We build exhibits for science museums. A hall wants a life-size humanoid robot that performs in a glass case, its right side covered and its left side bare, so that visitors see how it works.

1. Five robots a year, at no more than €25,000 each in parts and bench time, tooling included.
2. Adult height, 1.5 to 1.9 m, and under 35 kg, so that two people can lift it in.
3. The case is 2.4 m square and 2.2 m high inside. The robot stands in the middle and must not reach the glass in any pose.
4. It need not walk. It stands on a 10 mm steel deck, which we drill and open to your template; the underside can be reached.
5. The plinth supplies 24 V from a 5 A unit, a data pair and air at 6 bar in a 6 mm tube. The robot is rated at about 100 W.
6. On the bare side, visitors must see something pull and a joint turn, as in their own arm. No supply lines may show on the bare leg.
7. Each arm rises 75° forward and 45° sideways, and its elbow bends 80°. The upper arm twists 50°, the forearm 80° and the hand tips 15°, each way. The hands carry nothing.
8. Waist and head turn 40° each way. The head nods 20° up and 10° down, wherever it is turned.
9. At a stop or power cut, the arms must not fall.
10. It speaks, and it watches visitors.
11. It plays a one-minute show every ten minutes, ten hours a day, in a dry hall.
12. An arm can be exchanged on site within an hour, with no wire cut.

We have a metal shop, joinery, paint booth and electronics bench. Regular suppliers do casting, moulding, laminating, sheet work, machining, gear cutting, spring winding and several kinds of 3D printing.

---

## What the show asks of the joints

Sixty one-minute shows a day make 18,000 in a 300-day year, so turning joints get rolling bearings or bronze bushes; only the light hand tips on a plain steel pin in aluminium plates. The covered arm is the worst load. I budget 2.8 kg centred 0.24 m from the shoulder: 2.8 × 9.81 × 0.24 = 6.6 N m. My estimates for its other axes are 5.9 N m in roll, 1.5 in twist and 1.6 at the elbow, all to be checked by weighing.

## Choosing what visitors see pull

| Choice | Taken | Alternative | Why it loses |
|---|---|---|---|
| Shoulder and elbow | Air muscles on chains | 25 mm cylinders, about 295 N at 6 bar | Only a rod moves; nothing contracts like a muscle |
| Shoulder roll | Muscle in the chest, cord through the pitch shaft | Second chain beside the first | Raising the arm would also roll it |
| Legs | Pivots clamped by screws | Driven joints | Six more drives for a robot that never walks |
| Frame | Cut plates on rods and blocks | Castings | Patterns for five sets a year |
| Covers, hands and small nylon pieces | Powder printing | Moulding or thermoforming | 37 shapes would need tools; formed sheet has no screw posts |

## Six muscles and nine electric axes

A muscle gives 1,500 N at full length and nothing once its hose has shortened by 25%, so the end of the stroke decides. A 22-tooth sprocket gives a 22.2 mm lever.

- **Pitch:** 88° takes 34 mm. A 277 mm muscle has 215 mm of free hose and still pulls 547 N. Less 45 N of spring, that gives 11.2 N m. The 229 mm size would give 5.1 N m and fail.
- **Elbow:** 92° takes 35.7 mm from a 229 mm muscle: (217 − 129) N × 22.2 mm = 2.0 N m. The upper arm's length leaves no room for a longer muscle, so this margin stays thin.
- **Roll:** 648 N, less a friction factor of 1.2 and 108 N of spring, on a 20.7 mm lever gives 8.9 N m.

| Axis | Needs, N m | Rated, N m | Drive and support |
|---|---|---|---|
| Shoulder pitch | 6.6 | 11.2 | Muscle; two 20 mm bearings |
| Shoulder roll | 5.9 | 8.9 | Muscle; 8 mm pin in bronze bushes |
| Arm twist | 1.5 | 2.5 | 1.5 N m servo, 18:32 gears; two 17 mm bearings |
| Elbow | 1.6 | 2.0 | Muscle; two 8 mm bearings |
| Forearm twist | 0.1 (0.2 kg hand, 50 mm off axis) | 1.0 | 231:1 motor; two 15 mm bearings |
| Wrist | 0.24 (0.2 kg at 0.12 m) | 0.5 | 300:1 motor; 6 mm pin |
| Waist | 1.6 (1.5 kg m² to 30°/s in 0.5 s) | 10 | 300:1 motor; two 20 mm bearings |
| Head nod | 0.5 (1 kg at 50 mm) | 1.5 | Servo with idler |
| Head turn | Inertia only | 1.5 | Servo; its horn alone carries the head |

## Carrying 1,500 N across the chest

The shoulder chain pulls at 106 mm from the middle, outside the chest wall at 59 mm. A post at 123 mm therefore joins roof and floor. It takes 47/64 of the pull, 1,100 N. At 22 × 6 mm and 311 mm long, it buckles at about 2,800 N.

The shoulder shaft is 20 mm outside and 12 mm inside, for the roll cord's crosshead and return spring. At the outer bearing, 1,500 N × 34 mm ÷ 684 mm³ gives 75 MPa. Doubled for the sharp step beside the bearing, that is 150 MPa, low for 7075, which yields at about 500 MPa. The chain breaks at about 3,500 N.

## Legs that only stand

Shin and thigh are each a pair of 5 mm plates, cranked to stand wider apart at the top. Both soles are bolted down: the left from above, the right from inside the plinth, so that its shoe stays on. With both arms forward I allow 20 N m, or 10 N m an ankle. Four M6 clamp screws at 19 mm hold 4 × 5,000 N × 0.15 × 0.019 m = 57 N m.

## Materials for five sets a year

| Pieces | Material | Process | What it asks of the shape |
|---|---|---|---|
| Soles, chest, pelvis, arm and neck plates | 6061-T6 | Laser, jig drilling | Flat outlines, screws into edges |
| Leg plates, valve panel, head frame | 5052-H32 | Laser, bending | Inside radii: 8 mm on the legs |
| Bearing blocks, shoulder yokes, waist head | 6061-T6 | Milling | Bearing seats bored in line |
| Shoulder shaft, forearm spindles | 7075-T6 | Turning, milling | Seats and bores on one axis |
| Twist spindle | 42CrMo4 | Turning, hobbing | Wheel and spindle in one |
| Sprockets | 304 stainless | Laser, reaming | 2.5 mm thick |
| Pins, rods, waist spindle | 303 stainless | Turning, some milling | Round, with flats or a key slot cut afterwards |
| Roll bushes, crosshead, link | Phosphor bronze | Turning, laser, milling | Reamed holes |
| Shells, hands, covers | PA12 | Powder printing, paint | 2 to 3 mm walls, lapped seams, posts for inserts |
| Visor | Acrylic | Laser, hot bending | A strip of a cylinder |

Muscles, chains, bearings, motors, servos, valves, loudspeaker and camera are bought.

## One covered leg for every supply line

Power, data and air enter under the right sole and climb inside the covered leg. They cross into the chest through a lined slot 56 mm behind the waist axis, clear of the waist bearings. Arm looms pass the elbow on its axis, away from the chains. Every motor and sensor lead ends in a keyed plug.

Each muscle has a filling and a venting valve, both normally closed. At a stop a dump valve cuts the supply, and the air stays in the muscles.

## Building it, and taking an arm off

1. Build the waist column and pelvis. Add the legs, set plumb and clamped, with the right leg's shells on.
2. Build the chest from its floor up: muscles, sides, valves, loudspeaker, roof, board.
3. Build each arm on the bench. Slide its shaft into the chest, then fit the circlip, post and chain.
4. Add cord guide and neck, then pelvis, chest and head shells.

For exchange, shaft, chain and cord stay in the chest. First, with the power off and the arm held, its muscles are emptied by the hand buttons on their venting valves, as the air kept in them could jerk the cord or the arm. The roll link's outer pin has a thread to draw it out; once it and the roll pin are out, the yoke leaves the shaft with the arm.

## Check against the brief

| Need | Verdict |
|---|---|
| Price | Open, not costed: parts, bench time and tooling must be priced against €25,000 before release; cut plates, printed shells and bought drives serve it |
| Height, mass | Met: 1.70 m; 28 kg estimated, to be weighed |
| Case | Met: the roll pin is 170 mm from the waist axis and the arm reaches about 810 mm from it, under 1.0 m in all; a raised hand stays under 1.85 m |
| Deck and supplies | Met: M6 bolts, both inlets under the right sole |
| Power | 4.05 A × 24 V + 5 W = 102 W with all branches loaded; within the 120 W supply, to be measured |
| Visible pull, hidden lines | Met: the bare arm's muscle and chains turn its elbow in view; no line runs through the left leg |
| Arm ranges | Met: 85° forward, 55° out, elbow 92°; twists 60° and 91.5° and hand 20°, but these only with the arm spread 20° |
| Waist and head turn | Met: 45° each way, the waist only with the arms spread 20° |
| Nod | Met: 27° up and 13° down straight ahead, 20° and 10° with the head turned as far as 45°. An opening that ends 55 mm forward of the nod axis and 34 mm under it would allow only 19° and 5° there, or its rim meets the neck; it is therefore cut to 67 mm and 31 mm, and more of the neck shows. At 10° down a neck plate's corner comes 43.1 × cos 10° + 116 × sin 10° = 62.6 mm forward, where the rim is at 65 mm; at 20° up it stays 53 × cos 20° − 47 × sin 20° = 34 mm under the axis, below the rim |
| Arms at a stop | To be tested: muscles hold their air, geared axes rely on friction; one that runs back needs a brake, and the model has none |
| Speech, sight | Built in: 4-inch loudspeaker, camera behind the visor; the voice outside the glass and the view through the dark visor are to be tested |
| Daily duty | To be tested, muscle life above all |
| Arm exchange | No wire cut; the hour is to be tested |

These weak spots stay open:

- A parked arm sinks slowly as air leaks, and a turned hand may come to rest on the thigh. The leak must be measured, and the buyer asked whether slow sinking is allowed.
- The arms must spread 20° before waist, upper-arm and forearm twists and wrists use their full range. The buyer has yet to agree to that.
- The elbow has only a quarter of torque in hand at 92°: 16 N of pull, which an 8% loss of pressure takes. At the 80° asked for it gives (385 − 119) N × 22.2 mm = 5.9 N m.
- An arm jammed at full pressure puts 1,500 × 74/40 = 2,800 N on the outer shoulder bearing, above its static rating of about 2,300 N. A jammed elbow puts (1,500 + 55)/2 = 780 N on each of its bearings, which are rated at about 700 N. The controller must limit pressure when an arm does not follow, but the pressure sensors for that aren't in the model yet; add them, or fit bearings rated above these loads.

design.py (build123d, millimetres) builds the pieces and their assembly, and ends with product, the parts list, where each made piece names the folder of its shop programs. Its other words: bodies: what moves as one, the first standing still; joins: how the copies of a body hold; joints: a tree, each at 0 in the pose drawn; stops: copies that meet at the end of a range; loops: pins that close a linkage; couples: gears, screws, belts and cables; springs: their two ends; cables: drawn only; order: each copy with the way it comes from, and how far; show: about six seconds of the product at work; stands: false if it is held, hung or bolted down; mounted: what a wall, door or bench holds; part_of: the larger machine; yearly: how many are made in a year; spec: the ratings, loads, sizes and flows of such a product; drives: what moves each axis; tools: tool points with their payload. Part 1 of 6:

FILE: design.py
"""Half-skinned humanoid exhibit: an aluminium skeleton with air-muscle arms, covered on its right side.

It faces -y, and its left is +x. Pairs of numbers are (y, z) on side plates, (x, z) on front plates and (x, y) on flat ones.
"""

import functools
import math
from bisect import bisect
from itertools import accumulate

from build123d import *


X, Y, Z = Vector(1, 0, 0), Vector(0, 1, 0), Vector(0, 0, 1)
CUT, COMMON = Mode.SUBTRACT, Mode.INTERSECT
SIDES = {"left": 1, "right": -1}

# ---- Standard parts
PITCH = {2: 0.4, 2.5: 0.45, 3: 0.5, 4: 0.7, 5: 0.8, 6: 1, 10: 1.25, 12: 1, 16: 1.5}  # ISO metric; from M10 on they are fine
CLEAR = {2: 2.4, 2.5: 2.9, 3: 3.4, 4: 4.5, 5: 5.5, 6: 6.6}  # ISO 273 medium
CAP_HEAD = {2: 3.8, 2.5: 4.5, 3: 5.5, 4: 7, 5: 8.5, 6: 10}  # ISO 4762
WASHERS = {3: (3.2, 7, 0.5), 4: (4.3, 9, 0.8), 5: (5.3, 10, 1), 6: (6.4, 12, 1.6)}  # ISO 7089: bore, outside, thickness
CLINCH = {4: (5.4, 7.9, 2), 6: (8.7, 11, 4)}  # self-clinching nuts: hole, body, height
CLIP_GROOVE, CLIP_T, CLIP_LAND = 19, 1.2, 3  # DIN 471 circlip for a shaft of 20; from its bearing to the shaft's end
PLUG_T, PLUG_IN, PLUG_OUT, PLUG_PITCH = 4.5, 4.5, 3, 2  # keyed crimp housings of the JST PH kind, 2 A: thickness, length in and out of the socket
BEARINGS = {"F688": (8, 16, 5, 18, 1), "F6802": (15, 24, 5, 26, 1), "F6803": (17, 26, 5, 28, 1.1), "F6804": (20, 32, 7, 35, 1.5)}  # bore, outside, width, flange, its width
CHAIN_PITCH, ROLLER_D, CHAIN_INNER, LINK_T, LINK_H = 6.35, 3.3, 3.2, 0.8, 5.8  # roller chain 04C
TEETH, SPROCKET_T = 22, 2.5
CHAIN_R = CHAIN_PITCH / 2 / math.sin(math.pi / TEETH)
CHAIN_RATE = TEETH * CHAIN_PITCH / 360  # mm of chain a degree
LEAD_IN, PLAY, GRIP = 0.4, 0.04, 0.01  # chamfer at the mouth of a fit; what comes off a shaft that slides in; what a k5 bearing seat has more
SEATS = {size: sizes[1] - 0.01 for size, sizes in BEARINGS.items()}  # M7 housing bores
PIN_PRESS = 0.02  # what a hole that grips a hardened m6 pin is reamed under size: P7, 12 to 32 um tight
CLIP_RISE, CLIP_SIDE, GROMMET = 3.4, 2.15, (7, 10, 1.5)  # a line in a cable clip: above its foot, beside its middle; a grommet's hole, flange and lip

# ---- Pose and ranges, in degrees from upright with the arms hanging
HEAD_TURN, ELBOW_BEND, ARM_SWING, ARM_SPREAD = 6, 5, {"left": 0, "right": -3}, {"left": 0, "right": 2}
WAIST_RANGE, TURN_RANGE, NOD_RANGE = (-45, 45), (-45, 45), (-27, 13)  # the nod's range is for the head straight ahead; as it turns, the controller narrows the nod to (-20, 10)
PITCH_RANGE, ROLL_RANGE, TWIST_RANGE = (-3, 85), (0, 55), (-60, 60)  # an arm rolls out from where it hangs beside the thigh
ELBOW_RANGE, FOREARM_RANGE, WRIST_RANGE = (0, 92), (-91.5, 91.5), (-20, 20)
ARM_CLEAR = 20  # the arms spread so far before waist, twists and wrists use their whole range
HIP_RANGE, KNEE_RANGE, ANKLE_RANGE = (-10, 10), (0, 20), (-8, 8)  # set plumb in the shop and clamped, before the shells go on

# ---- Legs, about the middle plane of a leg
LEG_X, LEG_T, PLATE_T = 110, 5, 6
ANKLE, KNEE, HIP = (-8, 76), (2, 414), (-8, 765)
ANKLE_W, KNEE_W, HIP_W = 19, 23.5, 31  # half the room between the plates
CHEEK_W = KNEE_W + LEG_T
SHIN_BENDS, THIGH_BENDS, CRANK_R = (150, 313), (512, 632), 8
SOLE_LEFT = [(-33, -66, 20), (-50, -150, 60), (-40, -194, 22), (54, -148, 32), (42, -50, 60), (40, -26, 6), (53, -20, 10), (53, 4, 10), (40, 10, 6), (40, 60, 34), (-40, 60, 34), (-40, 10, 6), (-53, 4, 10), (-53, -20, 10), (-40, -26, 6), (-40, -54, 10)]
SOLE_RIGHT = [(-40, -52, 20), (-22, -130, 60), (-14, -186, 20), (62, -186, 36), (60, -20, 40), (54, 8, 10), (44, 22, 10), (34, 52, 28), (-26, 52, 28), (-42, 30, 10), (-42, 10, 6), (-53, 4, 10), (-53, -20, 10), (-42, -26, 6)]  # follows the shoe
FLOOR_BOLTS = {"left": [(-32, -166), (39, -136), (0, 47)], "right": [(32, -166), (44, -110), (4, 43)]}
BOLT_TIP = 10  # the left floor bolts and the inlets reach so far into the steel deck of the plinth
INLETS, INLET_THREAD = {"power": (-17, 17), "air": (17, 17)}, 16  # in the right sole
RIB_TOE, RIB_SCREWS, RIB_POSTS = -172, [-145, -75], [(-120, 20), (-70, 32)]
UPRIGHT_GAP, UPRIGHT_SCREW_X, ANKLE_WASHER = 36, 32, (6.4, 14, 1.5)  # DIN 6796, drawn flat
NOTCH_H, RIB_NOTCH, UPRIGHT_NOTCH, WALL_NOTCH = 4, (-162, -150), (10, 26), (-32, -11)  # low arches in the feet of plates: from, to
ANKLE_BAR_D, ANKLE_BAR_L, ANKLE_FLAT, ANKLE_BLOCK_W = 20, 104, 8, 20
ANKLE_LOCK_R, ANKLE_LOCK_ANGLES = 19, (-140, -40)  # a key passes before and behind the buffers
BUFFER_X, BUFFER_D = 41, 20
BUFFER_H = ANKLE[1] - ANKLE_FLAT - PLATE_T
PIVOT_D, KNEE_LOCK_R, HIP_LOCK_R = 16, 17, 20
SHIN_LOW, SHIN_HIGH, THIGH_WEB = (-2, 114, 13), (7, 330, 20), (-5, 647, 24)  # cross plates: middle y, z, half the screw pitch
THIGH_RODS = [(KNEE[0] - 24, 484), (KNEE[0] + 24, 484)]
SHIN_POSTS = [(-2, 139, ANKLE_W + LEG_T, 60), (7, 322, CHEEK_W + LEG_T, 80)]  # shell screws: y, z, half width of the frame, length
THIGH_POSTS = [(2, 501, KNEE_W + LEG_T, 70), (-5, 664, HIP_W + LEG_T, 80)]
HIP_HUB_D, HIP_BAR_W, HIP_BAR_Z, HIP_BAR_SCREWS = 56, 22, (-6, 12), [-13.5, -4.5, 4.5, 13.5]

# ---- Pelvis and waist
PELVIS_W, DECK_X, DECK_Z, DECK_T = 56, 72, 806, 12  # PELVIS_W: half the room between the pelvis plates
PELVIS_HALF = [(0, 850, 26), (32, 817, 10), (56, 817, 6), (68, 834, 12), (84, 818, 8), (121, 818, 12), (120, 782, 20), (129, 764, 16), (120, 746, 14), (100, 746, 14), (92, 764, 16), (97, 790, 7), (78, 789, 20), (44, 783, 30)]
DECK_SCREW_X, PELVIS_ROD, HIP_SCREW_X = 65, (102, 810), 5.5
PELVIS_POSTS = [(-30, 800), (-80, 802)]
WAIST_Y, COLUMN_X, COLUMN_Y, COLUMN_TOP, COLUMN_STEP = -6, (27, 50), 27, 984, 890
COLUMN_FOOT, COLUMN_SCREW, COLUMN_REBATE = DECK_Z + DECK_T, (38.5, 18), (5, 2)  # the rebate down the outer edges: width, depth
SILENCER_Z = [974 - 24 * k for k in range(4)]
WAIST_TOP, WAIST_SEAT, WAIST_LEGS, MOTOR_PLATE_T = 992, 956, 937, 4
MOTOR_PLATE_SCREW, WAIST_MOTOR_PCD, WAIST_FLANGE_PCD = (23, 20), 35, 36
WAIST_COLLAR_L, WAIST_SHAFT, WAIST_KEY = 17, (12, 25), (4, 3.5, 14)  # the motor's shaft: diameter and length; its DIN 6885 key: width, start, length
WAIST_STOP_R, WAIST_STOP_D, WAIST_GROOVE = 22.5, 5, (6, 4)  # a dowel in a groove of this width and depth
WAIST_CABLE_Y, CABLE_SLOT = 50, (13, 5.5)  # so far behind the axis that the lines swing clear of the waist's head; half length and width

# ---- Chest
FLOOR_Z, ROOF_Z, CHEST_X, CHEST_Y = 1002, 1319, 56, (-52, 48)  # undersides; CHEST_X: inner face of a side plate
WALL_FOOT, WALL_X, ROOF_TOP = FLOOR_Z + PLATE_T, CHEST_X + PLATE_T / 2, ROOF_Z + PLATE_T
WALL_FOOT_SCREWS, WALL_TOP_SCREWS, WALL_BACK_SCREWS = [-38, 32], [2, 38], [1030, 1296]
POST_X, POST_Y, POST_W, POST_FOOT_SCREW, POST_TOP_SCREW = 123, -33, 11, 6, 23  # clear of the swollen muscle
STAY_SCREWS, STAY_T = [(-49.5, 1311), (-27, 1213)], 2
SPEAKER_Z, SPEAKER_PITCH, SPEAKER_HOLE, BAFFLE_Y, BAFFLE_Z, BAFFLE_SCREWS = 1263, 83, 93, -49, (1183, 1317), [1202, 1311]
PANEL_Y, PANEL_Z, PANEL_T, PANEL_R, PANEL_BACK, PANEL_SCREWS = -46, (1023, 1180), 3, 4, 8, [(-2, 1093), (-2, 1136)]
PANEL_WINDOWS = [(-40, 1038, 40, 1080), (-40, 1152, -16, 1173), (16, 1152, 40, 1173)]
BAR_Z, BAR_T, RESTRICTORS = (1097, 1148), 8, [(-39 + 26 * k, 1117) for k in range(4)]
BANK_PORTS, BANK_FOOT, BANK_PORT_Y = 1107, 1040, 26  # heights of the muscles' ports and of supply, socket and exhaust; their reach
O_RING = (6, 3.55)  # ISO 3601 bore and cord, squeezed to PANEL_T
BANK_T, VALVE_H, DUMP_SCREWS = 14, 22, [(-17, 1172), (17, 1172)]
BANK_SCREWS, BANK_TOP_SCREWS = [(x, z) for x in (-26, 26) for z in (1104, 1134)], [(-8, 1173), (8, 1173)]
BACK_T, BACK_POSTS = 4, [(-44, 1056), (-44, 1272)]
COMB_Z, COMB_SCREW_X = 87, 25  # above and below the middle of the board
BOARD_SIZE, BOARD_T, BOARD_Z, BOARD_GAP, BOARD_HOLES = (110, 140), 1.6, 1165, 6, [(x, y) for x in (-50, 0, 50) for y in (-65, 65)]
ROLL_MUSCLE, CORD_D, CORD_R, RING_BOLT_H = (36, 22), 2, 11, 21  # CORD_R: to the cord's middle on a sheave
SHEAVE_T, SHEAVE_PLAY, CLEVIS_W, CLEVIS_H, CLEVIS_SCREWS = 8, 0.2, 10, 15, [(-21, -5), (-21, 5)]
HOOD_H, HOOD_BACK, HOOD_GAP, CORD_HOLE = 24, 22, 1.2, 4  # the clevis's hood: its height, its end from the pin, its room over the sheave; a hole that passes the cord's eye
GUIDE_X, GUIDE_W, GUIDE_Y, GUIDE_H, GUIDE_SCREWS = 12.5, 24.5, (-44, -14), 29, [(-16, -39), (16, -39)]  # GUIDE_X: of its sheaves

# ---- Shoulders, about the point where pitch and twist axes cross, +x outward
SHOULDER = (195, -32, 1345)
CHAIN_X, BLOCK_X, BLOCK_W, BLOCK_TOP = 106, (30, 74), 24, 23  # from the middle of the chest; BLOCK_TOP above the axis
BLOCK_SCREWS = [(x, y) for x in (38, 68) for y in (-18.5, 18.5)]
RING_POT_L, RING_POT_HUB, RING_POT_SCREWS = 15, (15, 12), [(-16, 16), (16, 16)]  # RING_POT_HUB: radius and place of its set screw
SHAFT_D, SHAFT_NECK_D, SHAFT_BORE, HUB_D, HUB_L, HUB_PCD, PITCH_STOP_ANGLE = 20, 22, 12, 38, 12, 31, 45
ROLL_X, KNUCKLE_W, YOKE_GAP, YOKE_W, YOKE_FLOOR = -27, 10, 12.5, 19, (-17.5, -11.5)
YOKE_SIDE = [(-37, YOKE_FLOOR[0]), (36, YOKE_FLOOR[0]), (36, 18), (-9, 34), (-37, 34)]
PIN_D, BUSH_D, BLIND_Y = 8, 10, 17.5
ANCHOR_R, ANCHOR_ANGLE, DOWEL_D, ROLL_LINK_L, ROLL_LINK_T, LINK_SLOT = 22, 88, 6, 34, 4, (-74.5, -29, 5)  # LINK_SLOT: from, to, width
CROSSHEAD, CROSSHEAD_PIN_D, CORD_PIN, SPRING_SEAT = (-20, 5), 5, -16, -158  # the crosshead's ends and the cord's pin, from the link's pin
STOP_SLEEVE_D, REST_FACE, REST_L = 7, -10, 10  # the arm rests on a sleeve that hangs under the shaft
POT_EAR, ROLL_POT_ANGLE, POT_T, STUB_D, STUB_FLAT = 14, 70, 6, 4, 1.5
ANCHOR_PIN_L, ANCHOR_PIN_THREAD, KEEPER_REACH = 35, (4, 6), 6.3  # the head of a sunk screw, so far above the link's pin, laps over its hole
TWIST_NECK_D, TWIST_NOSE_D, TWIST_PCD, TWIST_SEAT, TWIST_RECESS, TWIST_PILOT = 32, 29.5, 10.5, -17.6, 4, 8  # the neck's nose runs in a recess of the arm's head
TWIST_STOP, SHIM_T, WAVE_GAP, WAVE = (7.7, -26.5), 0.5, 1, (17.2, 22, 0.25)  # y and z of the stop's seat on the spindle; the wave washer's room, and its bore, outside and strip
TWIST_MODULE, PINION_TEETH, WHEEL_TEETH, GEAR_Z, BACKLASH, GEAR_YIELD = 0.8, 18, 32, (-16, -11), 0.05, 0.95
TWIST_SERVO_SCREWS, TWIST_SOCKET, SPLINE = [(x, z) for x in (-5, 26) for z in (-4, 12)], (14, 4), (6, 5.4, 25)  # in the yoke's cheek; the servo's spline: outside, root, teeth
BALL_SCREWS, YOKE_CLIP, BLOCK_CLIP, ROOF_CLIP, POST_CLIP = [(y, sum(YOKE_FLOOR) / 2) for y in (-8, 8)], (-12, 22), (62, 1355.5), (CHAIN_X, 3), (-35, 1278)
ROOF_GROMMET, ROOF_EAR_D = (119, -68), 19  # for the left elbow's tube, which so stays clear of the turning hub

# ---- Arms, about the same point; below the elbow, about the elbow
ARM_W, ARM_T, ARM_R, ARM_TOP, ARM_HEAD_T, UPPER_ARM = 24, 4, 27, -34, 12, 314
ARM_SCREW_Y, ARM_NOTCH_Y, ELBOW_ROD, SPRING_ROD = 19, 19, (-31, 22 - UPPER_ARM), (14, -118)
SLIDER_TOP, SLIDER_Y, SLIDER_T, SLIDER_ARM, SLIDER_PLAY = -198, 20, 6, 5, 0.2  # SLIDER_Y: on the straight line from the spring post to the sprocket
SLIDER_BAR, HOOK_Z, HOOK_HOLE = (-36.5, -26.5), -32, 5  # the spring hooks so far down in the slider, for the length that its pull needs
GLIDE_Z, GLIDE_D, GLIDE_FLANGE, GLIDE_STEM = (-3.5, -11.5), 4, (7, 1), 3  # the slider's acetal buttons
FRONT_LINKS, REAR_LINKS, SPRING_POST_D, HOOK_GROOVE = 4, 12, 8, (3, 0.6)  # of an elbow chain, before and behind its sprocket; a groove's width and depth
ARM_CLIPS, LEAD_D, GUIDE_EYE, BAND_EYE = [(18, -140), (18, -256)], 3, (-35, 21.5, -28), (-24, 23.5, -24.5)  # the eyes that carry the forearm's lead round with the elbow
GUARD_GAP, GUARD_T, GUARD_W, GUARD_ARC, GUARD_WEB = 1, 4, 21, (-50, -30), -20  # the elbow's chain guard: over the links, thickness, half width, angles, foot of its web
LUG_W, LUG_END, LINK_PIN_D, CROSSBAR_T = 4.6, 3.3, 2.4, 7.5  # a lug between the plates of a connecting link
ARM_POSTS = [(1, -72, ARM_W + ARM_T, 70), (1, -252, ARM_W + ARM_T, 70)]
MUSCLE_D, MUSCLE_END_D, MUSCLE_END_L, MUSCLE_L, LONG_MUSCLE_L, EYE_H = 23.5, 30, 31, 229, 277, 12
MUSCLE_GRIP, MUSCLE_PORT, MUSCLE_STUD, FORE_MOTOR_L, WRIST_MOTOR_L = 12, 14, 15, 62, 64
MUSCLE_PULL, MUSCLE_SHORTENS, TENDON_LOSS = 1500, 0.25, 1.2  # N at 6 bar and full length, from the braid and not from a piston; the share of its hose at which the pull is spent; friction of sheaves, crosshead and pins
ELBOW_W, ELBOW_H, ELBOW_BACK, ELBOW_BOSS_D, SPIGOT_D, FORE_STUB_D = 16, 12, 18.5, 11, 14, 20
ELBOW_SPROCKET_SCREWS, SPIGOT_Z, BAND_SCREW_X = [(-7, 7), (-9, -4), (-4, -9), (7, -7)], (-ELBOW_H - 0.2, 11), 6
ELBOW_STOP_D, ELBOW_STOP_L, ELBOW_STOP_FOOT, ELBOW_STOP_FLATS = 6, 7.5, (8, 5), (7, 3)  # the foot's diameter and length; across its flats, and where they start
ELBOW_SLOT_W, ELBOW_SCREW_HOLE = 6.6, 3.2  # the stop's slot in the sprocket; ISO 273 fine, so that the screws clock the slot
ELBOW_CHAIN_X = ELBOW_W + SPROCKET_T / 2
FORE_W, FORE_D, FORE_T, FOREARM = 19, 14, 2.5, 248  # half width, half room between the plates, their thickness, length
FORE_BLOCK = (-62, -36)
FORE_DROP = {"left": 0, "right": 12}  # the covered forearm's frame starts below the elbow's barrel
HOUSING_WALL, WRIST_BLOCK, FORE_COLLAR_L = (-77, -74), (-236, -222), 7
FORE_SHAFT, FORE_KEY, FORE_STOP_SEAT = (6, 14), (2, 7, 6), 7  # as at the waist; the seat of the stop screw's head, from the axis
FORE_SCREWS = [(x, z) for x in (-9, 9) for z in (-43.5, -54.5)]
WRIST_SCREWS = [(x, -228) for x in (-9, 9)]
HOUSING_SCREWS = [(x, z) for x in (-10, 10) for z in (-103, -155)]
FLANK_SCREWS, FLANK_HOLES = [(-7, -99), (-7, -148)], [(6, -119), (6, -170)]
SPLITTER_Z, SPLITTER_T, SPLITTER_SCREWS = -114, 8, [(-7, 0), (7, 0)]
FORE_POSTS, SLEEVE_D = [(0, -148, FORE_W, 60), (0, -177, FORE_W, 60)], 6  # the shell's screws clamp sleeves that cross the housing
FORE_MOTOR_PCD, WRIST_PIN_D, WRIST_FLAT = 17, 6, 2.5
PALM_T, PALM = 22, [(-13, -12), (13, -12), (13, -28, 2), (39, -38, 12), (50, -96, 60), (47, -132, 3), (-27, -132, 3), (-30, -60, 30), (-13, -26, 6)]
WRIST_DROP, FORK_W = {"left": 0, "right": 12}, 9.5  # the covered arm's hand has a longer neck
LEVER_Y, LEVER_TAIL, LEVER_SCREWS = (7.6, 13.6), (7, -28), [(0, -15), (0, -23.5)]  # the wrist lever's faces; its tail's half width and end
HAND_WALL, PALM_ROOM = 2, [(-11, -30, 3), (11, -30, 3), (37, -40, 10), (48, -96, 58), (45, -130, 2), (-25, -130, 2), (-28, -60, 28)]
FINGERS = [(-19, 1, 1), (0, 1.04, 0.9), (19, 0.96, 0.6), (38, 0.76, 0.35)]  # place across the palm; length and curl against the index finger's
FINGER = [(0, 8, 17), (0, -10, 18), (-9, -45, 17), (-36, -82, 14)]  # x, z from the knuckle line, thickness
THUMB = [(0, -12, -36, 18, 22), (-5, -35, -86, 21, 22), (-14, -58, -114, 19, 19), (-31, -88, -138, 16, 16)]  # x, y, z, width, depth
THUMB_BALL, TIP_R = (9, 3), 2.8  # the ball of the thumb starts so far from its root, and is so much deeper

# ---- Neck and head; the head about its nodding axis
NECK_X, NECK_T, NECK_Y, NECK_DECK = 40, 5, 12, (1497, 1505)
NECK_RODS, NECK_PIVOT, NECK_LOCK, NECK_HOLE, NECK_TIE_Z = [(6, 1385), (22, 1462)], (50, 1381), (28, 1372), (22, 1478), 1415
LUG_SCREWS, NECK_DECK_SCREWS = [12, 52], [4, 26]
SERVO_H, SERVO_W, SERVO_FRONT, SERVO_BACK, HORN_H, HORN_PCD = 40, 28.5, 11.25, 35.25, 3, 14  # bus servo
SERVO_TORQUES = (1.5, 4.4)  # N m, rated and peak
SERVO_FOOT = [(x, y) for x in (-10, 10) for y in (15, 31)]
SERVO_FLANK = [(y, z) for y in (20, 31) for z in (-12, -28)]
TURRET_Z, TURRET_T = NECK_DECK[1] + SERVO_H - HORN_H, 4
NOD_Z = TURRET_Z + TURRET_T + SERVO_W / 2
FRAME_T, FRAME_Y, FRAME_Z, FACE_POSTS, CAMERA_Z, CAMERA_PITCH = 2, -46, (12, 72), [(-10, 60), (10, 60)], 26, 20
CHIN_ROWS = [(-109, 5, -75, -63, 2), (-108, 13, -84, -53, 2), (-105, 23, -92, -41, 2)]
HEAD_ROWS = [(-98, 35, -99, -24, 2), (-85, 50, -105, 8, 2), (-69, 66, -110, 42, 2), (-50, 79, -117, 61, 2), (-29, 87, -122, 69, 2), (-7, 92, -125, 73, 2), (20, 96, -127, 75, 2), (140, 97, -127, 74, 2)]
CROWN, MOUTH = (97, "dome"), (23, -69)
HEAD_MID, VISOR_R, VISOR_T, VISOR_Z, VISOR_ANGLE, VISOR_FALL_AT, VISOR_FALL = -29, 105, 2, (-2, 43), 80, 64, 24
EAR, EAR_X, EAR_R, EAR_RING, HEAD_SEAM = (2, 3), 108, 62, (29, 41), 6
SKULL_LUGS = [(-62, 72), (62, 72)]
THROAT_Y, NAPE_Z = -67, -31  # the rim of the head's opening, which clears the neck plates as the turned head nods

# ---- Shells. Rows: height, half width, front, back, fullness (2 is an ellipse)
WALL, ARM_WALL, BOND, POST_D, INSERT_D, INSERT_L = 3, 2.5, 0.1, 14, 5, 6
LAP, LAP_PLAY = 3, 0.3  # at each seam the inner half of one wall laps under the outer half of the other
THIGH_ROWS = [(420, 56, -58, 60, 2.2), (470, 58, -62, 62, 2.2), (590, 64, -69, 68, 2.2), (680, 66, -71, 68, 2.2), (715, 65, -69, 64, 2.4), (738, 59, -63, 53, 3), (752, 50, -56, 42, 3.6)]
SHIN_ROWS = [(86, 45, -46, 37, 2.3), (130, 47, -47, 42, 2.3), (230, 52, -51, 61, 2.4), (310, 55, -55, 64, 2.4), (404, 55, -57, 60, 2.4)]
SHOE_ROWS = [(-216, -27, 75, 16), (-160, -32, 76, 41), (-125, -41, 77, 56), (-90, -52, 77, 73), (-63, -61, 77, 88), (-20, -67, 77, 110), (62, -66, 76, 124)]  # y, x from, x to, height
SHOE_TOP, HIP_COVER_Z = 84, 722
SHOE_POSTS, SHOE_LUGS = [(*p, PLATE_T / 2, 20) for p in RIB_POSTS], [(46, 40, -LAP, 20)]  # LUGS join the two halves directly
KNEE_COVER = [(68, 0), (68, 54, 22), (40, 70, 60), (0, 73)]  # radius, half length, rounding
ANKLE_COVER = [(52, 0), (52, 43, 22), (26, 57, 50), (0, 58)]
ELBOW_COVER = [(46.5, 0), (46.5, 42, 16), (22, 54, 40), (0, 55)]
PELVIS_ROWS = [(705, 80, -98, 74, 2.2), (711, 98, -105, 82, 2.2), (722, 118, -110, 88, 2.2), (738, 139, -113, 91, 2.3), (762, 157, -115, 93, 2.7), (800, 157, -116, 93, 3), (850, 152, -115, 90, 4), (897, 148, -111, 86, 4.2)]
BELLY_ROWS = [(884, 122, -97, 76, 4.5), (903, 106, -86, 69, 4.5), (930, 101, -81, 66, 4.5), (972, 102, -83, 66, 4.5)]
CHEST_ROWS = [(975, 112, -96, 66, 3.6), (992, 129, -115, 77, 3.8), (1014, 137, -127, 83, 4), (1045, 139, -131, 86, 4), (1110, 140, -133, 88, 4), (1220, 140, -131, 88, 4), (1305, 140, -124, 86, 4), (1392, 138, -117, 82, 4)]
PELVIS_SEAM, PELVIS_LUGS, CHEST_LUGS = 0, [(-75, 930), (-112, 862), (-16, 730)], [(-80, 1050), (-80, 1240)]
DISH_R, DISH_Y, DOME_R, HEM_Z = 43, -92, 26, 1019
ARMHOLE_R, ARMHOLE_BACK = 38, 54  # from the shoulder's axis; the raised and spread arm's shell dips into the hole's back
BALL_R, ARM_SHELL_R, FORE_SHELL_R, CUFF_Z = 47.5, 52, 51, -68
BAND_R, BAND_W, BAND_PLAY, BAND_GAP, BAND_SLOT = (41.5, 43.3), 12.3, 1, (60, 162), (164, 326)  # the band's radii and half width; the angles that it leaves open, and those of the barrel's slot
BAND_FOOT_W, BAND_SEAT, SADDLE_Z = 6, ELBOW_BACK + 6, -231
CUFF_POSTS, CUFF_LUGS = [(33, z, BAND_FOOT_W, 30) for z in (-47, -60)], [(-37, -59, LAP, 25)]
ARM_BEVEL, CUFF_BEVEL, BACK_BEVEL = 48, 39, 52  # from the limb's axis: flat bevels in place of curved rims, so that the elbow bends


# ======== Sketches and features

def outline(*corners):
    """A flat face through corners (u, v) or (u, v, radius)."""
    points, bends = [Vector(*c[:2]) for c in corners], []
    for k, (corner, p) in enumerate(zip(corners, points)):
        back, on = (points[k - 1] - p).normalized(), (points[(k + 1) % len(points)] - p).normalized()
        half, r = math.acos(back.dot(on)) / 2, corner[2] if len(corner) > 2 else 0
        reach = r / math.tan(half)
        bends.append((p + back * reach, p + (back + on).normalized() * (r / math.sin(half) - r), p + on * reach) if r else (p,))
    edges = []
    for bend, following in zip(bends, bends[1:] + bends[:1]):
        if len(bend) == 3:
            edges.append(Edge.make_three_point_arc(*bend))
        if (following[0] - bend[-1]).length > 1e-6:
            edges.append(Edge.make_line(bend[-1], following[0]))
    return Face(Wire(edges))


def box(u0, v0, u1, v1, r=0):
    return outline((u0, v0, r), (u1, v0, r), (u1, v1, r), (u0, v1, r))


def stadium(u, v):
    return box(-u, -v, u, v, v)


def disc(centre, d):
    return Face(Wire.make_circle(d / 2, Plane((*centre, 0))))


def mirrored(half):
    """The corners of an outline that is symmetric about u = 0, from those of its right half."""
    return half + [(-c[0], *c[1:]) for c in reversed(half) if c[0]]


def polar(r, angle, centre=(0, 0)):
    return centre[0] + r * math.cos(math.radians(angle)), centre[1] + r * math.sin(math.radians(angle))


def ring(pcd, count=4, start=45, centre=(0, 0)):
    return [polar(pcd / 2, start + 360 * k / count, centre) for k in range(count)]


def corners(u, v, centre=(0, 0)):
    return [(centre[0] + a * u, centre[1] + b * v) for a in (-1, 1) for b in (-1, 1)]


def arc_slot(centre, r, start, end, width):
    arc = lambda *points: Edge.make_three_point_arc(*points)
    side = lambda d: [polar(r + d, a, centre) for a in (start, (start + end) / 2, end)]
    tip = lambda a, turn: polar(width / 2, a + turn, polar(r, a, centre))
    out, inner = side(width / 2), side(-width / 2)
    return Face(Wire([arc(*out), arc(out[2], tip(end, 90), inner[2]), arc(*inner[::-1]), arc(inner[0], tip(start, -90), out[0])]))


def lock_slots(centre, r, angles, span, size=5):
    """Slots in which clamp screws travel through span and stop at its ends."""
    spare = math.degrees((CLEAR[size] - size - 0.1) / 2 / r)
    return [arc_slot(centre, r, a + span[0] + spare, a + span[1] - spare, CLEAR[size]) for a in angles]


def sector(start, end, r=150):
    return outline((0, 0), *(polar(r, start + (end - start) * k / 4) for k in range(5)))


def channel(out, t, front, back, r):
    """The section of a sheet bent to a U, r inside."""
    return outline((out, front, r + t), (out, back), (out - t, back), (out - t, front + t, r), (t - out, front + t, r), (t - out, back), (-out, back), (-out, front, r + t))


def notch(span, foot):
    return box(min(span), foot - NOTCH_H, max(span), foot + NOTCH_H, NOTCH_H - 1)


def gear(teeth):
    """Involute teeth of 20 degrees, one of them on the +u axis."""
    pitch, angle = TWIST_MODULE * teeth / 2, math.radians(20)
    base, root, tip = pitch * math.cos(angle), pitch - 1.25 * TWIST_MODULE, pitch + TWIST_MODULE
    involute = lambda a: math.tan(a) - a
    half = lambda r: math.degrees((math.pi * TWIST_MODULE / 2 - BACKLASH) / 2 / pitch + involute(angle) - involute(math.acos(min(base / r, 1))))
    radii, step, edges = [root + (tip - root) * k / 6 for k in range(7)], 360 / teeth, []
    for a in (k * step for k in range(teeth)):
        edges += [Edge.make_spline([Vector(polar(r, a + side * half(r))) for r in radii]) for side in (-1, 1)]
        edges += [Edge.make_three_point_arc(*(polar(tip, a + t) for t in (-half(tip), 0, half(tip)))),
                  Edge.make_three_point_arc(*(polar(root, a + t) for t in (half(root), step / 2, step - half(root))))]
    return Face(Wire(edges))


def flatted(d, flat):
    """The section of a shaft with a flat toward +u."""
    half = math.sqrt(d * d / 4 - flat * flat)
    return Face(Wire([Edge.make_three_point_arc((flat, half), (-d / 2, 0), (flat, -half)), Edge.make_line((flat, -half), (flat, half))]))


def prism(sketches, axis, start, end, mode=Mode.ADD):
    """Extrudes one sketch or a list of them along "x", "y" or "z"."""
    plane, way = {"x": (Plane.YZ, X), "y": (Plane.XZ, Y), "z": (Plane.XY, Z)}[axis]
    faces = [Pos(way * start) * (plane * f) for f in (sketches if isinstance(sketches, list) else [sketches])]
    extrude(faces, amount=end - start, dir=way, mode=mode)


def on(axis, level, places):
    """Sketch places as points on the plane axis = level."""
    return [Vector(*{"x": (level, u, v), "y": (u, level, v), "z": (u, v, level)}[axis]) for u, v in places]


def aim(point, way, across=None):
    """The place at point whose z axis looks along way."""
    return Location(Plane(origin=point, x_dir=across, z_dir=way))


def spun(profile, at=Location()):
    """A solid of revolution about z from corners (radius, z) or (radius, z, rounding)."""
    return at * Solid.revolve(Plane.XZ * outline(*profile), 360, Axis.Z)


FEATURES = {"holes": [], "profile": [], "slots": [], "grooves": []}  # what the last piece was drilled, turned and slotted to, for its programs


def turned(*profile):
    FEATURES["profile"] = profile
    revolve(Plane.XZ * outline(*profile), Axis.Z)


def ring_groove(d, start, end):
    FEATURES["grooves"].append((d, start, end))
    add(spun([(d / 2, start), (d, start), (d, end), (d / 2, end)]), mode=CUT)


def slot(width, start, end, top, floor, axis="y", at=0):
    """A round-ended slot along z, milled from +y or +x."""
    ends = on(axis, top, [(at, start + width / 2), (at, end - width / 2)])
    FEATURES["slots"].append(dict(up="+" + axis.upper(), width=width, start=ends[0], end=ends[1], depth=top - floor))
    prism(box(at - width / 2, start, at + width / 2, end, width / 2), axis, floor, top, CUT)


def bored(points, way, profile, **facts):
    FEATURES["holes"] += [dict(at=Vector(p), way=way, **facts) for p in points]
    add([spun([(0, 0), *profile], aim(p, way)) for p in points], mode=CUT)


def point_of(d):
    """Length of a 118 degree drill's point."""
    return d / 2 / math.tan(math.radians(59))


def hole(points, way, d, depth, blind=False, sink=0, fit=False, flat=False):
    """Drilled holes; fit: reamed or bored to H7, with a lead-in; sink: across a 90 degree countersink; flat: with a flat floor."""
    sink = sink or fit * (d + 2 * LEAD_IN)
    mouth = [(sink / 2, 0), (d / 2, (sink - d) / 2)] if sink else [(d / 2, 0)]
    tip = point_of(d) if blind and not flat else 0
    bored(points, way, [*mouth, (d / 2, depth), (0, depth + tip)], d=d, depth=depth, blind=blind, sink=sink, fit=fit, flat=flat)


def screw_holes(points, way, size, depth, sunk=False):
    """Clearance holes; sunk: for ISO 10642 heads."""
    hole(points, way, CLEAR[size], depth, sink=sink_of(size) * sunk)


def sink_of(size):
    """Across the countersink for an ISO 10642 head."""
    return round(2.24 * size + 0.05, 1)


def tapped(points, way, size, depth, blind=True, sunk=False, core=None):
    core, sink = core or round(size - PITCH[size], 2), sink_of(size) * sunk
    drilled = depth + 2 * PITCH[size] * blind
    mouth = [(sink / 2, 0), (size / 2, (sink - size) / 2)] if sunk else [(size / 2, 0)]
    end = [(core / 2, depth), (core / 2, drilled), (0, drilled + point_of(core))] if blind else [(0, depth)]
    bored(points, way, [*mouth, (size / 2, depth), *end], d=core, depth=drilled, blind=blind, sink=sink, tap=size, tap_depth=depth)


def both_edges(axis, half, places, size, depth):
    """Tapped holes into two opposite faces."""
    for side in (1, -1):
        tapped(on(axis, side * half, places), {"x": X, "y": Y}[axis] * -side, size, depth)


def keep_side(axis, level, side):
    way = {"x": X, "y": Y, "z": Z}[axis]
    split(bisect_by=Plane(origin=way * level, z_dir=way * side), keep=Keep.TOP)


# ======== Lofted bodies

def section(x, y0, y1, z0, z1, n):
    """A superellipse across X."""
    y, half, mid, edges = (y0 + y1) / 2, (y1 - y0) / 2, (z0 + z1) / 2, []
    turns = [k * math.pi / 400 for k in range(401)]
    rise = [abs(math.sin(t)) ** (2 / n) if 0 < k < 400 else 0 for k, t in enumerate(turns)]
    for high in (z1 - mid, z0 - mid):
        fine = [Vector(x, y + half * math.copysign(abs(math.cos(t)) ** (2 / n), math.cos(t)), mid + high * r) for t, r in zip(turns, rise)]
        run = [0, *accumulate((b - a).length for a, b in zip(fine, fine[1:]))]
        spots = [(bisect(run, s := run[-1] * k / 12) - 1, s) for k in range(1, 12)]
        points = [fine[0], *(fine[i] + (fine[i + 1] - fine[i]) * ((s - run[i]) / (run[i + 1] - run[i])) for i, s in spots), fine[-1]]
        ways = [Vector(0, 0, way * high).normalized() * (run[-1] / 12) for way in (1, -1)]
        edges.append(Edge.make_spline(points, ways, parameters=list(range(13)), scale=False))
    return Wire(edges)


def rounded(row, following, depth, how):
    """Rows that close an end over depth: a "dome", a "barrel" whose height runs on to the following row's, or "flat" with an edge of that radius."""
    x, y0, y1, z0, z1, n = row
    y, z, out = (y0 + y1) / 2, (z0 + z1) / 2, []
    for f in (0.06, 0.2, 0.3, 0.4, 0.5, 0.6, 0.7, 0.8, 0.87, 0.93, 0.97, 0.99, 1):
        along = depth * (1 - math.sqrt(1 - f * f))
        rise = 1 + (following[4] - z1) / (z1 - z) * along / (following[0] - x)
        fy, fz = {"dome": (f, f), "barrel": (f, rise), "flat": (1, 1)}[how]
        edge = abs(depth) * (1 - f) * (how == "flat")
        out.append((x + along, y + (y0 - y) * fy + edge, y + (y1 - y) * fy - edge, z + (z0 - z) * fz + edge, z + (z1 - z) * fz - edge, n))
    return out


def even(rows):
    """Rows at even steps, on curves that pass through the given ones and never overshoot them."""
    steps = [math.hypot(b[0] - a[0], max(abs(v - u) for u, v in zip(a[1:5], b[1:5]))) for a, b in zip(rows, rows[1:])]
    rates = [[(v - u) / h for u, v in zip(a, b)] for a, b, h in zip(rows, rows[1:], steps)]
    slopes = [rates[0], *([2 * p * q / (p + q) if p * q > 0 else 0 for p, q in zip(a, b)] for a, b in zip(rates, rates[1:])), rates[-1]]
    out, count = [], min(max(round(sum(steps) / 12), 12), 40)
    for i in range(count):
        s, k = i * sum(steps) / (count - 1), 0
        while k < len(steps) - 1 and s > steps[k]:
            s, k = s - steps[k], k + 1
        t, h = s / steps[k], steps[k]
        out.append([(1 + 2 * t) * (1 - t) ** 2 * a + t * (1 - t) ** 2 * h * p + t * t * (3 - 2 * t) * b + t * t * (t - 1) * h * q for a, b, p, q in zip(rows[k], rows[k + 1], slopes[k], slopes[k + 1])])
    return out


def body(rows, at, wall=0, start=None, end=None):
    """A smooth solid through rows (x, y0, y1, z0, z1, n). With wall: the room inside it, which runs past an open end."""
    if wall:
        near = [(rows[max(k - 1, 0)], rows[min(k + 1, len(rows) - 1)]) for k in range(len(rows))]
        rows = [(r[0], *(r[i] + wall * math.hypot(1, (b[i] - a[i]) / (b[0] - a[0])) * (1 if i % 2 else -1) for i in range(1, 5)), r[5]) for r, (a, b) in zip(rows, near)]
    for way, how in ((1, start), (-1, end)):
        first, *rest = rows[::way]
        first = (first[0] + way * (wall if how else -bool(wall)), *first[1:])
        rows = ((rounded(first, rest[0], way * (how[0] - wall), how[1]) if how else [first]) + rest)[::way]
    return Solid.make_loft([at * section(*r) for r in even(rows)])


def standing(rows, wall=0, **ends):
    """A body from rows (z, half width, front, back, fullness)."""
    return body([(z, -w, w, front, back, n) for z, w, front, back, n in rows], Plane(origin=(0, 0, 0), x_dir=Z, z_dir=Y), wall, **ends)


# ======== Legs

SOLE_SCREWS = [(0, y) for y in RIB_SCREWS] + corners(UPRIGHT_SCREW_X, UPRIGHT_GAP + PLATE_T / 2, (0, ANKLE[0]))
BUFFERS = [(x, ANKLE[0]) for x in (-BUFFER_X, BUFFER_X)]
LOCK_ANGLES = (0, 90, 180, 270)
KNEE_SCREWS, HIP_SCREWS = ring(2 * KNEE_LOCK_R, start=0, centre=KNEE), ring(2 * HIP_LOCK_R, start=0, centre=HIP)
ANKLE_SCREWS = [polar(ANKLE_LOCK_R, a, ANKLE) for a in ANKLE_LOCK_ANGLES]


def pair(web):
    """The screws of a cross plate."""
    y, z, half = web
    return [(y - half, z), (y + half, z)]


def sole(side, shape):
    with BuildPart() as part:
        prism(outline(*shape), "z", 0, PLATE_T)
        screw_holes(on("z", 0, SOLE_SCREWS), Z, 4, PLATE_T, sunk=True)
        screw_holes(on("z", 0, BUFFERS), Z, 5, PLATE_T, sunk=True)
        if side == "left":
            screw_holes(on("z", 0, FLOOR_BOLTS[side]), Z, 6, PLATE_T)
        else:
            hole(on("z", 0, FLOOR_BOLTS[side]), Z, CLINCH[6][0], PLATE_T)  # nuts for bolts from inside the plinth, so that the shoe stays on
            tapped(on("z", 0, INLETS.values()), Z, INLET_THREAD, PLATE_T, blind=False)  # M16 x 1.5, for the plug and the air coupling
    return part.part


def make_sole_left():
    return sole("left", SOLE_LEFT)


def make_sole_right():
    return sole("right", SOLE_RIGHT)


def make_toe_rib():
    heel = ANKLE[0] - UPRIGHT_GAP - PLATE_T
    with BuildPart() as rib:
        prism(outline((RIB_TOE, PLATE_T), (heel, PLATE_T), (heel, 60), (RIB_TOE, 20, 12)), "x", -PLATE_T / 2, PLATE_T / 2)
        prism(notch(RIB_NOTCH, PLATE_T), "x", -PLATE_T, PLATE_T, CUT)
        screw_holes(on("x", PLATE_T / 2, RIB_POSTS), -X, 4, PLATE_T)  # for the shoe
        tapped(on("z", PLATE_T, [(0, y) for y in RIB_SCREWS]), Z, 4, 11)
    return rib.part


def make_ankle_upright():
    z = ANKLE[1]
    with BuildPart() as upright:
        prism(outline(*mirrored([(38, PLATE_T), (38, 36, 24), (14, 56, 14), (14, z + 14, 14)])), "y", -PLATE_T / 2, PLATE_T / 2)
        prism([notch([side * x for x in UPRIGHT_NOTCH], PLATE_T) for side in (1, -1)], "y", -PLATE_T, PLATE_T, CUT)
        screw_holes([(0, -PLATE_T / 2, z)], Y, 6, PLATE_T)
        tapped(on("z", PLATE_T, [(x, 0) for x in (-UPRIGHT_SCREW_X, UPRIGHT_SCREW_X)]), Z, 4, 11)
    return upright.part


def make_ankle_spacer():
    length = UPRIGHT_GAP - ANKLE_BLOCK_W
    with BuildPart() as spacer:
        turned((0, 0), (9, 0), (9.5, 0.5), (9.5, length - 0.5), (9, length), (0, length))
        screw_holes([(0, 0, length)], -Z, 6, length)
    return spacer.part


def make_ankle_block():
    w = ANKLE_BLOCK_W
    with BuildPart() as block:
        prism(box(-w, -24, w, 14, 4), "x", -ANKLE_W, ANKLE_W)
        hole([(ANKLE_W, 0, 0)], -X, ANKLE_BAR_D, 2 * ANKLE_W, fit=True)
        both_edges("x", ANKLE_W, [polar(ANKLE_LOCK_R, a) for a in ANKLE_LOCK_ANGLES], 6, 15)
        screw_holes([(0, -w, 0)], Y, 6, 2 * w)
    return block.part


def make_ankle_bar():
    """Lies along z here; its flats look along x."""
    r, half, seat = (ANKLE_BAR_D - PLAY) / 2, ANKLE_BAR_L / 2, BUFFER_X - BUFFER_D / 2 - 1
    with BuildPart() as bar:
        turned((0, -half), (r, -half, 5), (r, half, 5), (0, half))
        prism([box(a * ANKLE_FLAT, b * seat, a * 12, b * 60) for a in (1, -1) for b in (1, -1)], "y", -12, 12, CUT)
        screw_holes([(ANKLE_FLAT, 0, z) for z in (-BUFFER_X, BUFFER_X)], -X, 5, 2 * ANKLE_FLAT)
        tapped([(0, -ANKLE_BAR_D / 2, 0)], Y, 6, ANKLE_BAR_D, blind=False)
    return bar.part


def crank(side, bends, low, high):
    """A leg plate seen from the front: upright at low, slanting between the bends, upright at high."""
    lean = LEG_T * math.tan(math.atan2(high - low, bends[1] - bends[0]) / 2)
    inner = [(low, 0), (low, bends[0] + lean / 2, CRANK_R + LEG_T), (high, bends[1] + lean / 2, CRANK_R), (high, 900)]
    outer = [(high + LEG_T, 900), (high + LEG_T, bends[1] - lean / 2, CRANK_R + LEG_T), (low + LEG_T, bends[0] - lean / 2, CRANK_R), (low + LEG_T, 0)]
    return outline(*[(side * c[0], *c[1:]) for c in inner + outer])


def shin_blank():
    (ay, az), (ky, kz) = ANKLE, KNEE
    with BuildSketch() as blank:
        add(outline((ay - 26, az - 28, 22), (ay + 28, az - 28, 22), (23, 140, 200), (48, 225, 150), (46, 345, 100), (ky + 32, kz - 12), (ky - 28, kz - 12), (-27, 345, 200), (-36, 250, 400), (-31, 150, 400)))
        add(disc(KNEE, 86))
        add(arc_slot((-160, 272), 176, -26, 5, 10), mode=CUT)
        add(lock_slots(ANKLE, ANKLE_LOCK_R, ANKLE_LOCK_ANGLES, ANKLE_RANGE, 6), mode=CUT)
    return blank.sketch.face()


def shin_plate(side):
    blank, low, high = shin_blank(), side * (ANKLE_W + LEG_T), side * (CHEEK_W + LEG_T)
    with BuildPart() as plate:
        prism(crank(side, SHIN_BENDS, ANKLE_W, CHEEK_W), "y", -60, 60)
        prism(blank, "x", -60, 60, COMMON)
        hole(on("x", low, [ANKLE]), X * -side, ANKLE_BAR_D, LEG_T, fit=True)
        screw_holes(on("x", low, [*pair(SHIN_LOW), SHIN_POSTS[0][:2]]) + on("x", high, [*pair(SHIN_HIGH), SHIN_POSTS[1][:2]]), X * -side, 4, LEG_T)
        screw_holes(on("x", high, KNEE_SCREWS), X * -side, 5, LEG_T)
    return plate.part


def make_shin_plate_left():
    return shin_plate(1)


def make_shin_plate_right():
    return shin_plate(-1)


def thigh_blank():
    (ky, kz), (hy, hz) = KNEE, HIP
    with BuildSketch() as blank:
        add(outline((ky - 32, kz - 32, 32), (ky + 32, kz - 32, 32), (38, 545, 600), (hy + 37, 690, 400), (hy + 37, hz + 37, 37), (hy - 37, hz + 37, 37), (hy - 37, 690, 600), (-40, 545, 600)))
        add(box(hy - 6, 680, hy + 6, 732, 6), mode=CUT)
        add(lock_slots(KNEE, KNEE_LOCK_R, LOCK_ANGLES, KNEE_RANGE) + lock_slots(HIP, HIP_LOCK_R, LOCK_ANGLES, HIP_RANGE), mode=CUT)
    return blank.sketch.face()


def thigh_plate(side):
    blank, low, high = thigh_blank(), side * (KNEE_W + LEG_T), side * (HIP_W + LEG_T)
    with BuildPart() as plate:
        prism(crank(side, THIGH_BENDS, KNEE_W, HIP_W), "y", -60, 60)
        prism(blank, "x", -60, 60, COMMON)
        hole(on("x", low, [KNEE]) + on("x", high, [HIP]), X * -side, PIVOT_D, LEG_T, fit=True)
        screw_holes(on("x", low, [*THIGH_RODS, THIGH_POSTS[0][:2]]) + on("x", high, [*pair(THIGH_WEB), THIGH_POSTS[1][:2]]), X * -side, 4, LEG_T)
    return plate.part


def make_thigh_plate_left():
    return thigh_plate(1)


def make_thigh_plate_right():
    return thigh_plate(-1)


def cross_plate(half, web, window):
    y = web[2]
    with BuildPart() as plate:
        prism(box(-half, -y - 9, half, y + 9, 1), "z", -PLATE_T / 2, PLATE_T / 2)
        prism(window, "z", -PLATE_T, PLATE_T, CUT)
        both_edges("x", half, [(-y, 0), (y, 0)], 4, 8.5)
    return plate.part


def make_ankle_cross_plate():
    return cross_plate(ANKLE_W, SHIN_LOW, box(-11, -4, 11, 4, 4))


def make_shin_cross_plate():
    return cross_plate(CHEEK_W, SHIN_HIGH, box(-11, 2, 11, 50, 11))

def make_thigh_cross_plate():
    return cross_plate(HIP_W, THIGH_WEB, disc((0, 4), 26))


def tie_rod(d, length, size, depth, groove=(0, 0)):
    r, half, (w, deep) = d / 2, length / 2, groove
    waist = [(r, -w / 2), (r - deep, -w / 2), (r - deep, w / 2), (r, w / 2)] if w else []
    with BuildPart() as rod:
        turned((0, -half), (r - 0.3, -half), (r, 0.3 - half), *waist, (r, half - 0.3), (r - 0.3, half), (0, half))
        for end in (1, -1):
            tapped([(0, 0, end * half)], Z * -end, size, depth)
    return rod.part


def make_thigh_rod():
    return tie_rod(8, 2 * KNEE_W, 4, 9)


def spigots(half):
    """The half profile of a hub's end, from the face that the plate bears on."""
    r, end = (PIVOT_D - PLAY) / 2, half + LEG_T - 0.3
    return [(r, half), (r, end - 0.5), (r - 0.5, end), (0, end)]


def both_ends(half):
    return half + [(c[0], -c[1], *c[2:]) for c in reversed(half)]


def make_knee_hub():
    with BuildPart() as hub:
        turned(*both_ends([(14, KNEE_W - 10), (26, KNEE_W - 10), (26, KNEE_W - 0.5), (25.5, KNEE_W), *spigots(KNEE_W)]))
        for end in (1, -1):
            tapped(on("z", end * KNEE_W, ring(2 * KNEE_LOCK_R, start=0)), Z * -end, 5, 10, blind=False)
    return hub.part


def make_hip_hub():
    """Lies along z here; the notch for the hip bar opens toward +y."""
    r = HIP_HUB_D / 2
    with BuildPart() as hub:
        turned(*both_ends([(r, HIP_W - 0.5), (r - 0.5, HIP_W), *spigots(HIP_W)]))
        prism(box(HIP_BAR_Z[0], -HIP_BAR_W / 2 - 0.1, 40, HIP_BAR_W / 2 + 0.1), "x", -40, 40, CUT)
        for end in (1, -1):
            tapped(on("z", end * HIP_W, ring(2 * HIP_LOCK_R, start=0)), Z * -end, 5, 12.5)
        tapped([(x, HIP_BAR_Z[0], 0) for x in HIP_BAR_SCREWS], -Y, 4, 9)
    return hub.part


def make_hip_bar():
    low, top = HIP_BAR_Z
    with BuildPart() as bar:
        prism(box(-HIP_BAR_W / 2, -PELVIS_W, HIP_BAR_W / 2, PELVIS_W), "z", low, top)
        screw_holes(on("z", top, [(0, y) for y in HIP_BAR_SCREWS]), -Z, 4, top - low)
        both_edges("y", PELVIS_W, [(-HIP_SCREW_X, 0), (HIP_SCREW_X, 0)], 5, 12)
    return bar.part


# ======== Pelvis and waist

DECK_SCREWS = [(side * DECK_SCREW_X, DECK_Z + DECK_T / 2) for side in (1, -1)]
PELVIS_RODS = [(side * PELVIS_ROD[0], PELVIS_ROD[1]) for side in (1, -1)]
HIP_END_SCREWS = [(side * LEG_X + x, HIP[1]) for side in (1, -1) for x in (-HIP_SCREW_X, HIP_SCREW_X)]
COLUMN_SCREWS = corners(*COLUMN_SCREW)


def make_pelvis_plate():
    with BuildPart() as plate:
        prism(outline(*mirrored(PELVIS_HALF)), "y", 0, PLATE_T)
        screw_holes(on("y", 0, DECK_SCREWS + PELVIS_RODS + HIP_END_SCREWS), Y, 5, PLATE_T)
        tapped(on("y", 0, PELVIS_POSTS), Y, 4, PLATE_T, blind=False)
    return plate.part


def make_pelvis_rod():
    return tie_rod(8, 2 * PELVIS_W, 5, 12)


def make_pelvis_deck():
    centre = (0, WAIST_Y - HIP[0])
    with BuildPart() as deck:
        prism(box(-DECK_X, -PELVIS_W, DECK_X, PELVIS_W, 1), "z", 0, DECK_T)
        prism(box(-22, -26, 22, 46, 8), "z", 0, DECK_T, CUT)  # for the cables
        screw_holes(on("z", 0, corners(*COLUMN_SCREW, centre)), Z, 6, DECK_T)
        both_edges("y", PELVIS_W, [(x, DECK_T / 2) for x, _ in DECK_SCREWS], 5, 12)
    return deck.part


def column(side):
    """A waist upright; the left one is the exhaust gallery of the valves too."""
    inner, outer = (side * x for x in COLUMN_X)
    x, top, ledge, reach = side * COLUMN_SCREW[0], COLUMN_TOP - COLUMN_FOOT, outer - side * COLUMN_REBATE[0], COLUMN_Y - COLUMN_REBATE[1]
    ends = [(x, y) for y in (-COLUMN_SCREW[1], COLUMN_SCREW[1])]
    with BuildPart() as post:
        prism(outline(*mirrored([(COLUMN_Y + 3, 0), (COLUMN_Y + 3, COLUMN_STEP - COLUMN_FOOT), (COLUMN_Y, COLUMN_STEP - COLUMN_FOOT + 9, 12), (COLUMN_Y, top)])), "x", *sorted((inner, ledge)))
        prism(box(-reach, 0, reach, top), "x", *sorted((ledge, outer)))
        tapped(on("z", 0, ends), Z, 6, 15)
        tapped(on("z", top, ends), -Z, 5, 10)
        if side > 0:
            hole([(x, 0, top)], -Z, 8, COLUMN_TOP - SILENCER_Z[-1] + 4, blind=True)
            tapped([(outer, 0, z - COLUMN_FOOT) for z in SILENCER_Z], -X, 6, outer - x, blind=False)
            tapped([(x, COLUMN_Y, SILENCER_Z[1] - COLUMN_FOOT - 12)], -Y, 5, 6)
            hole([(x, COLUMN_Y, SILENCER_Z[1] - COLUMN_FOOT - 12)], -Y, 4.2, COLUMN_Y)
    return post.part


def make_waist_upright_left():
    return column(1)


def make_waist_upright_right():
    return column(-1)


def make_waist_head():
    """Carries the waist's two bearings, and its motor below them; the ends of its groove stop the chest"""
    (inner, outer), (width, depth) = COLUMN_X, WAIST_GROOVE
    spare = math.degrees((width - WAIST_STOP_D - 0.05) / 2 / WAIST_STOP_R)
    half = [(outer, WAIST_TOP), (outer, COLUMN_TOP), (inner - 0.2, COLUMN_TOP), (inner - 0.2, WAIST_LEGS), (19, WAIST_LEGS), (19, WAIST_SEAT)]
    with BuildPart() as head:
        prism(outline(*[(x, z - WAIST_TOP) for x, z in mirrored(half)]), "y", -COLUMN_Y, COLUMN_Y)
        hole([(0, 0, 0)], -Z, SEATS["F6804"], WAIST_TOP - WAIST_SEAT, fit=True)
        prism(arc_slot((0, 0), WAIST_STOP_R, WAIST_RANGE[0] + spare, WAIST_RANGE[1] - spare, width), "z", -depth, 0, CUT)
        screw_holes(on("z", 0, COLUMN_SCREWS), -Z, 5, WAIST_TOP - COLUMN_TOP, sunk=True)
        tapped(on("z", WAIST_LEGS - WAIST_TOP, corners(*MOTOR_PLATE_SCREW)), Z, 4, 9.5)
    return head.part


def make_waist_motor_plate():
    with BuildPart() as plate:
        prism(box(-COLUMN_X[0] + 0.3, -COLUMN_Y, COLUMN_X[0] - 0.3, COLUMN_Y, 2), "z", 0, MOTOR_PLATE_T)
        prism(disc((0, 0), 25.4), "z", 0, MOTOR_PLATE_T, CUT)
        screw_holes(on("z", 0, corners(*MOTOR_PLATE_SCREW)), Z, 4, MOTOR_PLATE_T)
        screw_holes(on("z", 0, ring(WAIST_MOTOR_PCD)), Z, 3, MOTOR_PLATE_T)
    return plate.part


WAIST_COLLAR_Z = WAIST_SEAT - BEARINGS["F6804"][4]


def journal(r, end, start, seat):
    """A shaft's profile from its end: a sliding fit for the collar, then the bearings' seat from start on."""
    slide, tight = r - PLAY / 2, r + GRIP / 2
    return [(0, end), (slide - 0.5, end), (slide, end + 0.5), (slide, start - 0.5), (tight, start), (tight, seat)]


def make_waist_spindle():
    """z = 0 under the chest's floor. The motor's key drives it in a slot, which the collar closes"""
    r, seat, end = SHAFT_D / 2, WAIST_TOP + BEARINGS["F6804"][4] - FLOOR_Z, WAIST_COLLAR_Z - WAIST_COLLAR_L - 1 - FLOOR_Z
    with BuildPart() as spindle:
        turned(*journal(r, end, WAIST_COLLAR_Z - FLOOR_Z, seat), (11.75, seat), (11.75, -8), (27, -8), (27, 0), (r - PLAY / 2, 0), (r - PLAY / 2, 4.5), (r - 0.5, 5), (0, 5))
        hole([(0, 0, end)], Z, WAIST_SHAFT[0], WAIST_SHAFT[1] - 1, blind=True, fit=True)
        slot(WAIST_KEY[0], end - WAIST_KEY[0], end + WAIST_KEY[2] + 0.4, r + 0.1, WAIST_SHAFT[0] / 2 - 1.5)
        tapped(on("z", 0, ring(WAIST_FLANGE_PCD)), -Z, 5, 8, blind=False)
        hole([(WAIST_STOP_R, 0, 0)], -Z, WAIST_STOP_D, 8, fit=True)
    return spindle.part


def collar(bore, d, length, size):
    """Its nose, at z = 0, bears on a bearing's inner ring only."""
    nose = bore / 2 + 0.085 * bore
    with BuildPart() as part:
        turned((0, 0), (nose, 0), (nose, 1), (d / 2, 1), (d / 2, length - 0.4), (d / 2 - 0.4, length), (0, length))
        hole([(0, 0, 0)], Z, bore, length, fit=True)
        tapped([(d / 2, 0, (length + 1) / 2)], -X, size, d / 2, blind=False)
    return part.part


def make_waist_collar():
    return collar(SHAFT_D, 28, WAIST_COLLAR_L, 4)


# ======== Chest

FRONT_RUN, REAR_RUN = SHOULDER[1] - CHAIN_R, SHOULDER[1] + CHAIN_R


def each_side(places):
    return [(side * x, y) for side in (1, -1) for x, y in places]


FLOOR_SCREWS, POST_FLOOR_SCREWS = each_side([(WALL_X, y) for y in WALL_FOOT_SCREWS]), each_side([(POST_X, POST_Y + s * POST_FOOT_SCREW) for s in (1, -1)])
ROOF_SCREWS, POST_ROOF_SCREWS = each_side([(WALL_X, y) for y in WALL_TOP_SCREWS]), each_side([(POST_X, SHOULDER[1] + s * POST_TOP_SCREW) for s in (1, -1)])
GUIDE_SHEAVE = (GUIDE_X, SHOULDER[1] + CORD_R)
CORD_ANGLE = math.degrees(math.atan2(ROLL_MUSCLE[1] - GUIDE_SHEAVE[1], ROLL_MUSCLE[0] - GUIDE_X) - math.asin(CORD_R / math.dist(ROLL_MUSCLE, GUIDE_SHEAVE)))  # from the guide to the muscle
CLEVIS_SHEAVE, CLEVIS_PIN_Z = polar(-CORD_R, CORD_ANGLE, ROLL_MUSCLE), SHOULDER[2] - CORD_R - ROOF_TOP
CLEVIS_PLACES = {side: Pos(s * CLEVIS_SHEAVE[0], CLEVIS_SHEAVE[1], 0) * Rot(0, 0, 90 - s * (90 - CORD_ANGLE)) for side, s in SIDES.items()}
LUG_X = NECK_X + NECK_T + PLATE_T / 2
UNDER_ROOF_SCREWS = each_side([(x, SHOULDER[1] + y) for x, y in BLOCK_SCREWS] + [(LUG_X, y) for y in LUG_SCREWS])
UNDER_ROOF_SCREWS += [tuple((place * Pos(*p)).position)[:2] for place in CLEVIS_PLACES.values() for p in CLEVIS_SCREWS]
BACK_SCREWS = each_side([(WALL_X, z) for z in WALL_BACK_SCREWS])
BOARD_POSTS = [(x, BOARD_Z + y) for x, y in BOARD_HOLES]
COMB_SCREWS = corners(COMB_SCREW_X, COMB_Z, (0, BOARD_Z))
MUSCLE_STUDS = each_side([(CHAIN_X, REAR_RUN), ROLL_MUSCLE])
SPEAKER_SCREWS = corners(SPEAKER_PITCH / 2, SPEAKER_PITCH / 2, (0, SPEAKER_Z))
WALL_SCREWS = [(BAFFLE_Y + PLATE_T / 2, z) for z in BAFFLE_SCREWS] + PANEL_SCREWS
